Subject: Folding picture puzzle for next year's range

Hello,

We sell puzzles and small games to toy and museum shops. We need a magic folding puzzle: a chain of eight square picture tiles. It starts as a flat rectangle, two tiles by four, showing three separate rings. The player folds and refolds it until the back shows three linked rings, on a three by three outline with one corner missing. The tiles stay joined throughout. We supply the artwork, on a black ground, for both sides.

Each tile needs a picture at least 45 mm square, protected from fingers and scratches. Laid flat, the puzzle must fit a tray of 250 x 125 mm and be no thicker than 5 mm. Please keep it under 120 g, as we post many of them. Folded tiles must close flat on each other.

It is for ages eight and up, and it will be played with damp hands and in humid rooms. Any joint should survive 10,000 folds. For toy safety, a 70 N pull on any one tile must free nothing.

We plan 200,000 a year and can pay 3 euros each, assembled, at the factory gate.

Our manufacturing partner is a general toy maker. It has plastic moulding, welding and gluing, a press shop, woodworking, printing and die-cutting, and assembly benches. Platers, spring makers, magnet suppliers, weavers and line makers are all within reach.

Regards,
Product manager

# The design

**A hinge that has to change edges**

The rings link only if the tiles end in a different arrangement from the one they start in. So two neighbours joined along one edge must be able to fold shut and open again about another edge, at 90 degrees to the first. That rules out pinned or moulded hinges, which stay where they are made. Magnets could do it, but two on every edge makes 64 a puzzle. At 3 euros that is a lot of money, and a loose magnet is a swallowing hazard.

Crossed tapes, as on a Jacob's ladder, do move a hinge, but they run straight across a tile and so serve only opposite edges. A line laid at 45 degrees meets every edge at the same angle, so it can leave by either of two adjacent edges. I lace the tiles with cord at 45 degrees.

One crossing point on an edge would let the neighbour twist, so I want two, well apart. I put them a quarter of the side from each corner. A 45 degree line from one such point always lands on another, and the parallel paths are evenly spaced.

**How big a tile**

The tray allows a side of about 62 mm, and the picture asks for 45 mm plus a rim. I take 55 mm. With 0.4 mm allowed at each joint, the rectangle is 4 x 55 + 3 x 0.4 = 221.2 mm by 110.4 mm. Mass sets the upper end: the puzzle comes to about 100 g, and 60 mm tiles would make that 100 x (60/55)² = 119 g.

The picture has to sit behind something clear, because cords would rub a print on the outside. So each tile is a printed card between two clear halves of 2.1 mm, 4.2 mm in all. Using the full 5 mm would add up to 0.8 x 55² x 8 = 19 cm³ of plastic, or 20 g, which is all the mass I have in hand.

**Cord paths**

Each outer face has eight grooves, four long and four short across the corners, meeting in pairs at eight notches. Parallel grooves are 19.4 mm apart. A loop laces three tiles. On each it runs along two long grooves on one face and two short ones on the other, so its path is about 3 x (2 x 58.3 + 2 x 19.4) = 466 mm, or 470 mm with the turns round the edges.

One loop starts on each face of each tile, which makes sixteen loops. Eight strands cross every joint. I prefer sixteen short loops to one long line: if a loop breaks, its two joints keep six strands each, where a single broken line could unlace the whole chain.

Strands pass from one tile's front to the next tile's back, and others the opposite way. When the tiles fold, cord unwinds from one edge and winds onto the other, so its length hardly changes. The fold can go 180 degrees either way. With two tiles shut, the strands between them lead to a side edge. Opening about that edge moves the hinge.

**Line and tension**

The cord has to pull neighbours edge to edge and hold each tile's halves together. I choose heat-set nylon monofilament, 0.3 mm, bought on spools. A loop is 456 mm slack and 470 mm strung, a stretch of 3%. With a stiffness of about 165 N per unit strain, that gives 5 N. A 1 mm error in cutting changes this by only 165/470 = 0.35 N. In steel wire of the same size it would be about 30 N, so every loop would need adjusting.

Nylon relaxes and grows in damp. I estimate that 2 N remains in an old puzzle.

Bending is what wears the line. In each notch it turns over a nose of 1.3 mm radius. It crosses the nose at 45 degrees, which doubles the radius of the bend, so its outer fibres are strained by 0.15/(2 x 1.45) = 5%. An edge of 0.25 mm would give 19%.

**Closing a loop inside a 0.7 mm groove**

Nothing may stand above the face, or folded tiles won't close. A knot in 0.3 mm line is roughly 0.9 mm high, too much for a groove 0.7 mm deep. A crimped sleeve with the two ends stacked would also be 0.9 mm, counting two walls of 0.15 mm. With the ends side by side it is 0.6 mm high and 0.9 mm wide, and lies 0.1 mm below the face.

Three strands share a filled groove. Where one carries a sleeve, they need 0.9 + 0.3 + 0.3 = 1.5 mm. The groove is about 2.2 mm wide, so they lie side by side without climbing over each other.

The sleeve is brass, stamped from strip as an open channel, tumbled so that no burr cuts the nylon, tin plated and then closed between toothed dies. It is 20 mm long, with 33 ridges in its bore. A 12 mm sleeve has room for only 19, and should hold about 20 N when aged. That is 13 N less than a pull at a tile's corner may ask of it.

**One moulding, sixteen times**

The cost aim decides this. The cords already wrap round both halves, so I leave out glue, welds and snaps. That saves 1.6 million joining operations a year. A low key and a socket in each side of the rim keep the halves in line, with 0.05 mm of play a side. Their pattern repeats every quarter turn, so one part serves as front or back in any position. The grooves run in both directions for the same reason, although only one direction is filled on any face.

That makes 3.2 million halves a year, injection moulded in clear polystyrene. It is clear, stiff and cheaper than acrylic or polycarbonate. The mould parts at the inner face and needs no slides, as every groove and notch opens along the draw. Three cavities should need about 4,100 press hours a year. Draft is only 1.5 degrees, so that laced edges meet nearly flat and the cords draw the joint straight. Under the grooves 1.25 mm of wall remains above the card.

The card is printed board, 0.2 mm thick, inked black under your artwork and cut with a steel rule. It lies in a pocket 0.3 mm deep.

**Stringing order**

1. Crimp each cord into a loop round pegs, so that all have one length.
2. Lay eight halves in a fixture with their grooves down. Add the cards in their set places, then the covering halves.
3. Weave one loop over tiles one to three, turn them over and weave the second.
4. Add a tile at a time, with two more loops each.
5. Close the chain with the last four loops.
6. Flex every joint to even out the tension, solve once, reset and pack.

Front and back sleeves go in different long grooves, so that no two lie over each other when neighbours are shut.

**The 70 N pull, and the rest of the brief**

I size for a corner tile pulled straight off one neighbour. Eight strands at 45 degrees share it: 70/(8 x 0.707) = 12.4 N each. The line breaks at about 45 N. I take the grip to grow with the number of ridges, so an aged crimp should hold about 20 x 33/19 = 35 N, and a joint would start to slip near 8 x 35 x 0.707 = 198 N. The crimp is the weak link, and its grip is an estimate.

- **Picture, 45 mm:** met. The card is 52.9 mm square, and 50.9 mm between notches. Clear cords cross it, and a 20 mm sleeve shows on each tile face. Even under the grooves, 1.25 mm of plastic keeps fingers and scratches off the print.
- **Tray, 250 x 125 mm:** met as the starting rectangle, at 221.2 x 110.4 mm. The solved shape is wider than the tray, as three 45 mm pictures alone take 135 mm. You must confirm that only the rectangle has to fit.
- **Thickness, 5 mm:** met as strung, at 4.2 mm. In play a sleeve standing proud could use up the other 0.8 mm, so this too waits for the stop described below.
- **Mass, 120 g:** met, at about 100 g. Sixteen halves of 5.6 g make 90 g, and I allow 10 g for the rest.
- **Closing flat:** not met in play, though cords and sleeves lie below the faces as strung. A sleeve that has wandered into a notch could stand proud, as 20 mm of stiff brass can't follow a 1.3 mm nose. It starts about 19 mm from the notches, where a 12 mm sleeve would have 23 mm. Still to be worked out is a stop that holds a sleeve in its long groove, yet lets the line run and change tiles when a hinge shifts. It must then be tested after long play.
- **Rings unlinked to linked:** to be tested. The pleats, the lengthwise fold and the hinge shifts follow from the lacing, but the whole route must be folded on a sample.
- **10,000 folds, damp:** to be tested, and the printed card with it, as the rim isn't sealed.
- **70 N frees nothing:** not yet shown. The hardest case is a pull at a tile's corner, which pries the joint open about its far corner. The four near strands, 41.25 mm from there, may take 70 x 55/(41.25 x 4 x 0.707) = 33 N each, and an aged crimp should hold about 35 N. As that grip is an estimate, it must be measured on aged crimps, and the ridges deepened if it falls short. Aged puzzles must then be tested before release with straight pulls and corner pulls.
- **3 euros:** not costed. One moulding, no joining of halves and bought line all serve it. Stringing by hand will be the largest cost. At 3.2 million loops a year, it must be timed on samples before release, to settle the price and the number of benches.

The model doesn't have the stop needed before release: nothing in it keeps the sleeves out of the notches.

Some weaknesses are still open. A joint starts to gape at 8 x 5 x 0.707 = 28 N when new, but at only 11 N when aged. At 70 N on one aged joint the loops stretch by (12.4 - 2)/165 x 470 = 30 mm. Each crosses the joint twice, and its strands straighten as the joint opens, so the gap may reach about 15 mm before the cords hold. Whether they then stay in their 1 mm notches, or need deeper ones, must be worked out. The hinges are limp, so the hands must hold every pose. Sleeves will also wander from tile to tile in play, as hinges shift, until the stop is added.

design.py (build123d, millimetres) builds the pieces and their assembly, and ends with product, the parts list, where each made piece names the folder of its shop programs. Its other words: bodies: what moves as one, the first standing still; joins: how the copies of a body hold; joints: a tree, each at 0 in the pose drawn; flexible: thin and springy; loops: pins that close a linkage; cables: drawn only; order: each copy with the way it comes from, and how far; show: about six seconds of the product at work; stands: false if it is held, hung or bolted down; set: formed after fitting; yearly: how many are made in a year; spec: the ratings, loads, sizes and flows of such a product.

FILE: design.py
"""Folding ring puzzle: eight clear tiles, laced into a closed chain by sixteen nylon loops."""
from itertools import pairwise
from math import cos, radians, sin, sqrt

from build123d import *


# Tile half: thirteen lands stand on a web, and the grooves lie between them
SIDE = 55
HALF = 2.1
QUARTER = SIDE / 4                  # the notches lie this far from the middle of an edge
GROOVE_PITCH = QUARTER * sqrt(2)
GROOVE_W = 2.1
DRAFT = 1.5                         # laced edges meet flat, so the cords draw a joint straight
LAND_R = 0.9
EDGE_R = 0.4
ROOT_R = 0.25
CORNER_ARC = 45                     # the corner lands are bowed
WEB = 1.4                           # from the parting face to the groove floor
NOTCH_D = 1
NOSE_R = 1.3                        # the cord turns over this nose in every notch
RIM, RECESS_D = 0.9, 0.15           # round and over the card
KEY_L, KEY_W, KEY_H = 6, 0.4, 0.5   # a key and a socket in each side of the rim keep two halves in line
KEY_AT, KEY_PLAY, KEY_DRAFT = 6, 0.05, 5

# Card
CARD_T = 0.2
CARD_PLAY = 0.15
CARD_NOTCH_W = 6.4
CARD_R = 0.5

# Cord: heat-set nylon line. Its taut path is 470 long, so a loop is stretched by 3% and pulls with 5 N,
# of which damp and creep leave 2 N. It is drawn with easy bends and tiles apart, and only on its first tile
CORD_D = 0.3
LOOP_L = 456                        # closed and slack
BEND_R = 1.2
LEAD = 0.8                          # from a bend into its groove
LANES = (0.45, -0.25, -0.65)        # three strands share a groove: a loop's place on its first, second and third tile
END_OFFSET = 0.14                   # both ends lie side by side in the sleeve

# Sleeve: a stamped channel, shut on both ends of a cord by two dies whose teeth mesh
SLEEVE_T, SEAM = 0.15, 0.02
SLEEVE_L, SLEEVE_W, SLEEVE_H = 20, 2 * (CORD_D + SLEEVE_T), CORD_D + 2 * SLEEVE_T
TEETH, TOOTH_PITCH, TOOTH_R, TOOTH_D = 17, 1.1, 0.4, 0.06

GAP = 0.4                           # the cords really pull laced neighbours edge to edge
PITCH = SIDE + GAP
PLEAT = 35
FOLD = 180 - PLEAT
LEAN = radians(PLEAT / 2)

# Tiles count from 0 here, and from 1 in their names; each joint has the number of the tile before it.
# A tile's edges count 0 to 3 anticlockwise from the right; its faces are 1 (front) and -1 (back).
# The chain runs along the right column and back along the left.
AHEAD = [1, 1, 1, 2, 3, 3, 3, 0]            # edge toward the next tile
BEHIND = [(edge + 2) % 4 for edge in AHEAD[-1:] + AHEAD[:-1]]
TOWARD = {1: AHEAD, -1: BEHIND}
INSIDE = [-1, 1, -1, 1, -1, 1, -1, 1]       # face that folds onto the next tile

ROWS = [Pos(0, 0, PITCH / 2 * cos(LEAN) + HALF / 2 * sin(LEAN)) * Rot(90 - PLEAT / 2, 0, 0)]
for face in INSIDE[:3]:
    ROWS.append(ROWS[-1] * Pos(0, PITCH / 2, face * HALF) * Rot(face * FOLD, 0, 0) * Pos(0, PITCH / 2, -face * HALF))
TILES = [row * Pos(PITCH / 2, 0, 0) for row in ROWS] + [row * Pos(-PITCH / 2, 0, 0) for row in ROWS[::-1]]

# A loop starts on each face of each tile, and is woven on through the two tiles that this face folds toward.
# All sixteen are the same cord: A to D are the ways that it lies, by its hand and the groove of its sleeve.
LOOPS = [(tile, face) for tile in range(8) for face in (1, -1)]
NEAR, FAR = 0, 4                            # the bends at which a lap's two long grooves begin
LAYS = {"A": (-1, FAR), "B": (1, FAR), "C": (-1, NEAR), "D": (1, NEAR)}


def card_outline(play):
    """Corners of the card, or of its recess: a square that steps in at the eight notches."""
    edge, w = SIDE / 2 - RIM - play, CARD_NOTCH_W / 2 + play
    side = [(edge, -edge)]
    for y in (-QUARTER, QUARTER):
        side += [(edge, y - w - NOTCH_D), (edge - NOTCH_D, y - w), (edge - NOTCH_D, y + w), (edge, y + w + NOTCH_D)]
    return [Vector(p).rotate(Axis.Z, angle) for angle in range(0, 360, 90) for p in side]


def make_tile_half():
    with BuildPart() as half:
        with BuildSketch() as lands:
            Rectangle(3 * GROOVE_PITCH - GROOVE_W, 3 * GROOVE_PITCH - GROOVE_W, rotation=45)
            with PolarLocations(GROOVE_PITCH / 2, 4, 45):
                Rectangle(GROOVE_W, 2 * SIDE, mode=Mode.SUBTRACT)
            with PolarLocations(1.5 * GROOVE_PITCH + GROOVE_W / 2 + CORNER_ARC, 4, 45):
                Circle(CORNER_ARC)
            Rectangle(SIDE, SIDE, mode=Mode.INTERSECT)
            fillet(lands.vertices(), LAND_R)
        extrude(amount=HALF, taper=DRAFT)
        fillet(half.edges().group_by(Axis.Z)[-1], EDGE_R)
        with BuildPart() as web:  # its rounded edge is the nose in the notches
            Box(SIDE - 2 * NOTCH_D, SIDE - 2 * NOTCH_D, WEB, align=(Align.CENTER, Align.CENTER, Align.MIN))
            fillet(web.edges().group_by(Axis.Z)[-1], NOSE_R)
        floors = half.faces().filter_by(Plane.XY).group_by(Axis.Z)[1]
        fillet(floors.edges().filter_by(lambda edge: edge.length > QUARTER / 2), ROOT_R)
        with BuildSketch() as recess:
            Polygon(*card_outline(0), align=None)
            fillet(recess.vertices(), CARD_R)
        extrude(amount=RECESS_D, mode=Mode.SUBTRACT)
        for side, play, mode in ((-1, 0, Mode.ADD), (1, KEY_PLAY, Mode.SUBTRACT)):  # keys, then sockets
            with BuildSketch():
                with PolarLocations(SIDE / 2 - RIM + KEY_W / 2, 4), Locations((0, side * KEY_AT)):
                    Rectangle(KEY_W + 2 * play, KEY_L + 2 * play)
            extrude(amount=side * (KEY_H + play), taper=KEY_DRAFT, mode=mode)
    return half.part


def make_card():
    with BuildPart() as card:
        with BuildSketch() as blank:
            Polygon(*card_outline(CARD_PLAY), align=None)
            fillet(blank.vertices(), CARD_R)
        extrude(amount=CARD_T / 2, both=True)
    return card.part


def make_sleeve():
    """Each tooth dents the wall and stands in the bore as a ridge that bites the line; the plain mouths don't pinch it."""
    rise = SLEEVE_H / 2 + TOOTH_R - TOOTH_D
    with BuildPart() as sleeve:
        for wall, mode in ((0, Mode.ADD), (SLEEVE_T, Mode.SUBTRACT)):  # outside, then bore
            with BuildPart(mode=mode):
                with BuildSketch(Plane.YZ):
                    SlotOverall(SLEEVE_W - 2 * wall, SLEEVE_H - 2 * wall)
                extrude(amount=SLEEVE_L / 2, both=True)
                for z, count in ((rise, TEETH), (-rise, TEETH - 1)):
                    with Locations((0, 0, z)), GridLocations(TOOTH_PITCH, 0, count, 1):
                        Cylinder(TOOTH_R + wall, SLEEVE_W, rotation=(90, 0, 0), mode=Mode.SUBTRACT)
        Box(SLEEVE_L, SEAM, SLEEVE_H, align=(Align.CENTER, Align.CENTER, Align.MIN), mode=Mode.SUBTRACT)
    return sleeve.part


def lap(hand, lane):
    """The eight bends of a cord once round a tile from its right edge: long groove in front, short one behind, and both again."""
    reach, bends = SIDE / 2 - NOTCH_D + CORD_D / 2, []
    for k in range(4):
        side = hand * (-1) ** k
        for way in (hand, -hand):
            along = side * (QUARTER - lane * sqrt(2)) + way * (SIDE / 2 - reach)
            bends.append(Vector(reach, along, -way * side * (WEB + CORD_D / 2)).rotate(Axis.Z, -90 * hand * k))
    return bends[1:] + bends[:1]


def laid(tile, face, edge):
    """Place and hand of a lap that starts at this edge; the pattern is mirrored from tile to tile."""
    return TILES[tile] * Rot(0, 0, 90 * edge) * Rot(90 - 90 * face, 0, 0), -(-1) ** (tile + edge)


def seat(hand, groove):
    start, end = lap(hand, LANES[0])[groove:groove + 2]
    return Plane((start + end) / 2 + Vector(0, 0, SLEEVE_T), x_dir=end - start, z_dir=(0, 0, 1))


def strands(hand, groove):
    """The two ends of the line, each from the far mouth of the sleeve to the first joint, about the sleeve's centre."""
    bends = [seat(hand, groove).to_local_coords(p) for p in lap(hand, LANES[0])]
    return [[Vector(way * SLEEVE_L / 2, way * END_OFFSET), Vector(run[0].X, way * END_OFFSET), *run[1:]]
            for way, run in ((1, bends[groove::-1]), (-1, bends[groove + 1:]))]


def make_cord(hand, groove):
    """A loop on its first tile. Its front strand rises to the hinge line, where it twists round the neighbour's."""
    front, back = strands(hand, groove)
    tip = front[-1] + (front[-1] - front[-2]).normalized() * (NOTCH_D - CORD_D / 2) * sqrt(2)
    with BuildPart() as cord:
        for strand in ([*front, (tip.X, tip.Y, HALF - WEB - SLEEVE_T - CORD_D)], back):
            with BuildLine() as path:
                FilletPolyline(*strand, radius=BEND_R)
            with BuildSketch(Plane(path.line @ 0, z_dir=path.line % 0)):
                Circle(CORD_D / 2)
            sweep()
    return cord.part


# Front sleeves lie in the long groove ahead and back sleeves in the one behind, so that no two meet when
# neighbours are shut on each other. In play they wander from tile to tile; they are drawn as strung
LAY, SEATS = {}, {}
for tile, face in LOOPS:
    edge, sleeve_edge = TOWARD[face * INSIDE[tile]][tile], 1 if (face > 0) == (tile < 4) else 3
    place, hand = laid(tile, face, edge)
    LAY[tile, face] = hand, NEAR if sleeve_edge in (edge, (edge - face * hand) % 4) else FAR
    SEATS[tile, face] = place * seat(*LAY[tile, face]).location
LYING = {name: [loop for loop in LOOPS if LAY[loop] == lay] for name, lay in LAYS.items()}

if __name__ == "__main__":
    half, card, sleeve = make_tile_half(), make_card(), make_sleeve()
    cords = {name: make_cord(*lay) for name, lay in LAYS.items()}
    assembly = Compound(children=[
        *[tile * Rot(flip, 0, 0) * half for tile in TILES for flip in (0, 180)],  # Tile half
        *[tile * card for tile in TILES],  # Card
        *[SEATS[loop] * sleeve for loop in LOOPS],  # Sleeve
        *[SEATS[loop] * cords["A"] for loop in LYING["A"]],  # Cord A
        *[SEATS[loop] * cords["B"] for loop in LYING["B"]],  # Cord B
        *[SEATS[loop] * cords["C"] for loop in LYING["C"]],  # Cord C
        *[SEATS[loop] * cords["D"] for loop in LYING["D"]],  # Cord D
    ])

HALVES = {loop: f"Tile half-{k + 1}" for k, loop in enumerate(LOOPS)}
SLEEVES = {loop: f"Sleeve-{k + 1}" for k, loop in enumerate(LOOPS)}
CORDS = {loop: f"Cord {name}-{k + 1}" for name, loops in LYING.items() for k, loop in enumerate(loops)}
TILE = [f"tile {t + 1}" for t in range(8)]
LINK = {loop: f"lacing {k + 1}" for k, loop in enumerate(LOOPS)}
CHAIN = [2, 3, 4, 5, 6, 7, 0, 1]            # tile 3 is held still, and joint 2 closes the chain

# Sleeves stay in their tiles. The cords are the only links between tiles, so two of them lie between the three hinge lines
# of each joint. They aren't rigid: only their crossings bend, and their laps really stay in the grooves
bodies, order = {}, []
for t in CHAIN:  # the tiles are really laced lying in a row, which is then closed
    card, up = f"Card-{t + 1}", Plane(TILES[t]).z_dir
    bodies[TILE[t]] = [card, *[copies[t, face] for copies in (HALVES, SLEEVES) for face in (1, -1)]]
    order += [{"group": TILE[t], "steps": [{"put": [HALVES[t, -1]]},
                                           {"put": [card], "from": up, "travel": 10},
                                           {"put": [HALVES[t, 1]], "from": up, "travel": 10}]},
              {"put": [f"@{TILE[t]}"], "from": [1 if t < 4 else -1, 0, 0], "travel": SIDE + 5}]
for loop in LOOPS:  # a sleeve is really crimped on its cord first, and goes into the groove with it
    bodies[LINK[loop]] = [CORDS[loop]]
    order += [{"put": [SLEEVES[loop]], "from": Plane(SEATS[loop]).z_dir, "travel": 5},
              {"put": [CORDS[loop]], "in_place": "wound"}]


def run(tile, place, bends):
    """A stretch of line on one tile: two points in each groove, with their heading."""
    points = [(place * Pos(bend)).position for bend in bends]
    grooves = [(a, b, (b - a).normalized()) for a, b in zip(points[::2], points[1::2])]
    return tile, [(p, way) for a, b, way in grooves for p in (a + way * LEAD, b - way * LEAD)]


def whole_line(first, face):
    """All of a loop, from its sleeve round three tiles and back: five runs, and four crossings that bend with the joints."""
    # The piece is solid on its first tile only. In a shift the inner strands really change grooves
    step = face * INSIDE[first]
    second, third = (first + step) % 8, (first + 2 * step) % 8
    (place, hand), (end_place, end_hand) = [laid(t, face, TOWARD[-step][t]) for t in (second, third)]
    k = face * hand * (TOWARD[-step][second] - TOWARD[step][second]) % 4  # grooves from joint to joint
    (front, back), middle = strands(*LAY[first, face]), lap(hand, LANES[1])
    runs = [run(first, SEATS[first, face], back), run(second, place, middle[:2 * k]),
            run(third, end_place, lap(end_hand, LANES[2])[::(-1) ** k]),
            run(second, place, middle[2 * k:]), run(first, SEATS[first, face], front[::-1])]
    cables = [[[TILE[t], *point] for point in points] for t, points in runs]
    for (a, come), (b, go) in pairwise(runs):
        ahead = b if b == (a + 1) % 8 else a
        cables.append([[LINK[t, -INSIDE[t]] if t == ahead else TILE[t], *point] for t, point in ((a, come[-1]), (b, go[0]))])
    return [{"d": CORD_D, "finish": "clear", "through": through} for through in cables]


def shape(*shut, shifted=()):
    """Joint values: how far the first four joints, and the four across the chain from them, are shut on their fronts."""
    values = {}
    for t in reversed(range(8)):
        angle = shut[t % 4] * INSIDE[t]
        values |= {f"fold {t + 1}": FOLD * (t % 4 < 3) - max(angle, 0), f"back fold {t + 1}": min(angle, 0),
                   f"shift {t + 1}": 180 * (t % 4 in shifted)}
    del values["fold 2"]  # it closes the chain, and follows
    return values


POSED, FLAT = shape(-FOLD, FOLD, -FOLD, 0), shape(0, 0, 0, 0)
# Shut along its length, the rectangle opens into a ring, which flattens again at any two opposite joints.
DOUBLED = [shape(180, 0, 0, 180, shifted=[3]), shape(0, 180, 0, 180, shifted=[3]),
           shape(0, 0, 180, 180, shifted=[3]), shape(0, 0, 0, 180)]
REARRANGED = shape(0, 180, 0, 180, shifted=[1, 3])


def hinge(name, on, moves, loop, edge, face, span, start, *followers):
    """A cord hinge, worked from one shape of the chain; a positive angle opens the face that it lies on."""
    # The rounded edges really roll on each other
    line = Plane(TILES[loop[0]] * Rot(0, 0, 90 * edge) * Pos(PITCH / 2, 0, face * HALF))
    return {"name": name, "type": "hinge", "on": on, "moves": moves, "at": line.origin,
            "axis": line.y_dir * (face if on == TILE[loop[0]] else -face),
            "range": span, "flexes": CORDS[loop], "holds_by": "hand", "lifted": True,
            "after": {joint: angle for joint, angle in start.items() if joint not in (name, *followers)}}


# Every pair turns through 360 degrees, from fronts shut to backs shut. Shut, it also opens about the side edge that the
# strands between its faces lead to: a shift. It does so on both faces and from each new edge; listed for the fronts
joints = []
for t in CHAIN:
    n, b, face, pleat = t + 1, (t + 1) % 8, INSIDE[t], t % 4 < 3
    near, far, twin = (t, face), (b, face), 8 - n if pleat else 12 - n
    ends = (TILE[b], LINK[far]) if b == CHAIN[0] else (LINK[far], TILE[b])
    joints += [hinge(f"back fold {n}", TILE[t], LINK[near], near, AHEAD[t], -face, [-180, 0], FLAT, f"back fold {twin}"),
               hinge(f"fold {n}", LINK[near], LINK[far], far, BEHIND[b], face,
                     [-PLEAT, FOLD] if pleat else [-180, 0], POSED if pleat else FLAT, f"fold {twin}"),
               hinge(f"shift {n}", *ends, far, BEHIND[b] + (-1) ** (b + BEHIND[b]), 1, [0, 180], DOUBLED[t % 4],
                     f"shift {(t + 4) % 8 + 1}", *([] if pleat else ["back fold 5" if n == 4 else "back fold 7"]))]
closing = joints.pop(-2)
for joint in joints[-2:]:  # joint 2 follows joint 6
    del joint["holds_by"]

product = {
    "name": "Folding ring puzzle",
    "yearly": 200000,
    "pieces": {
        "Tile half": {"folder": "tile_half", "material": "PS", "finish": "clear"},
        "Card": {"folder": "card", "material": "card", "finish": "black paint"},
        "Sleeve": {"folder": "sleeve", "material": "brass C260", "finish": "tin", "set": True},
        **{f"Cord {name}": {"bought": f"heat-set nylon monofilament cord {CORD_D} x {LOOP_L + SLEEVE_L}",
                            "material": "PA6", "finish": "clear", "flexible": True} for name in LAYS},
    },
    "bodies": bodies,
    # Each loop ties the halves of three tiles; those of its first tile are listed
    "joins": [*[[CORDS[tile, face], HALVES[tile, side], "tie"] for tile, face in LOOPS for side in (1, -1)],
              *[[SLEEVES[loop], CORDS[loop], "crimp"] for loop in LOOPS]],
    "joints": joints,
    "loops": [{"between": [closing["on"], closing["moves"]], "at": closing["at"] + closing["axis"] * notch, "axis": closing["axis"]}
              for notch in (-QUARTER, QUARTER)],  # the fold of joint 2: its cords cross in two notches
    "cables": [cable for loop in LOOPS for cable in whole_line(*loop)],
    "order": order,
    "show": [{"move": values, "seconds": 1.5} for values in (FLAT, DOUBLED[3], DOUBLED[1], REARRANGED)],
    "stands": False,
    "spec": {"grams": 100, "loads": [{"on": HALVES[3, 1], "newtons": 70, "way": [1, 0, 0]}]},  # pull test for toys
}
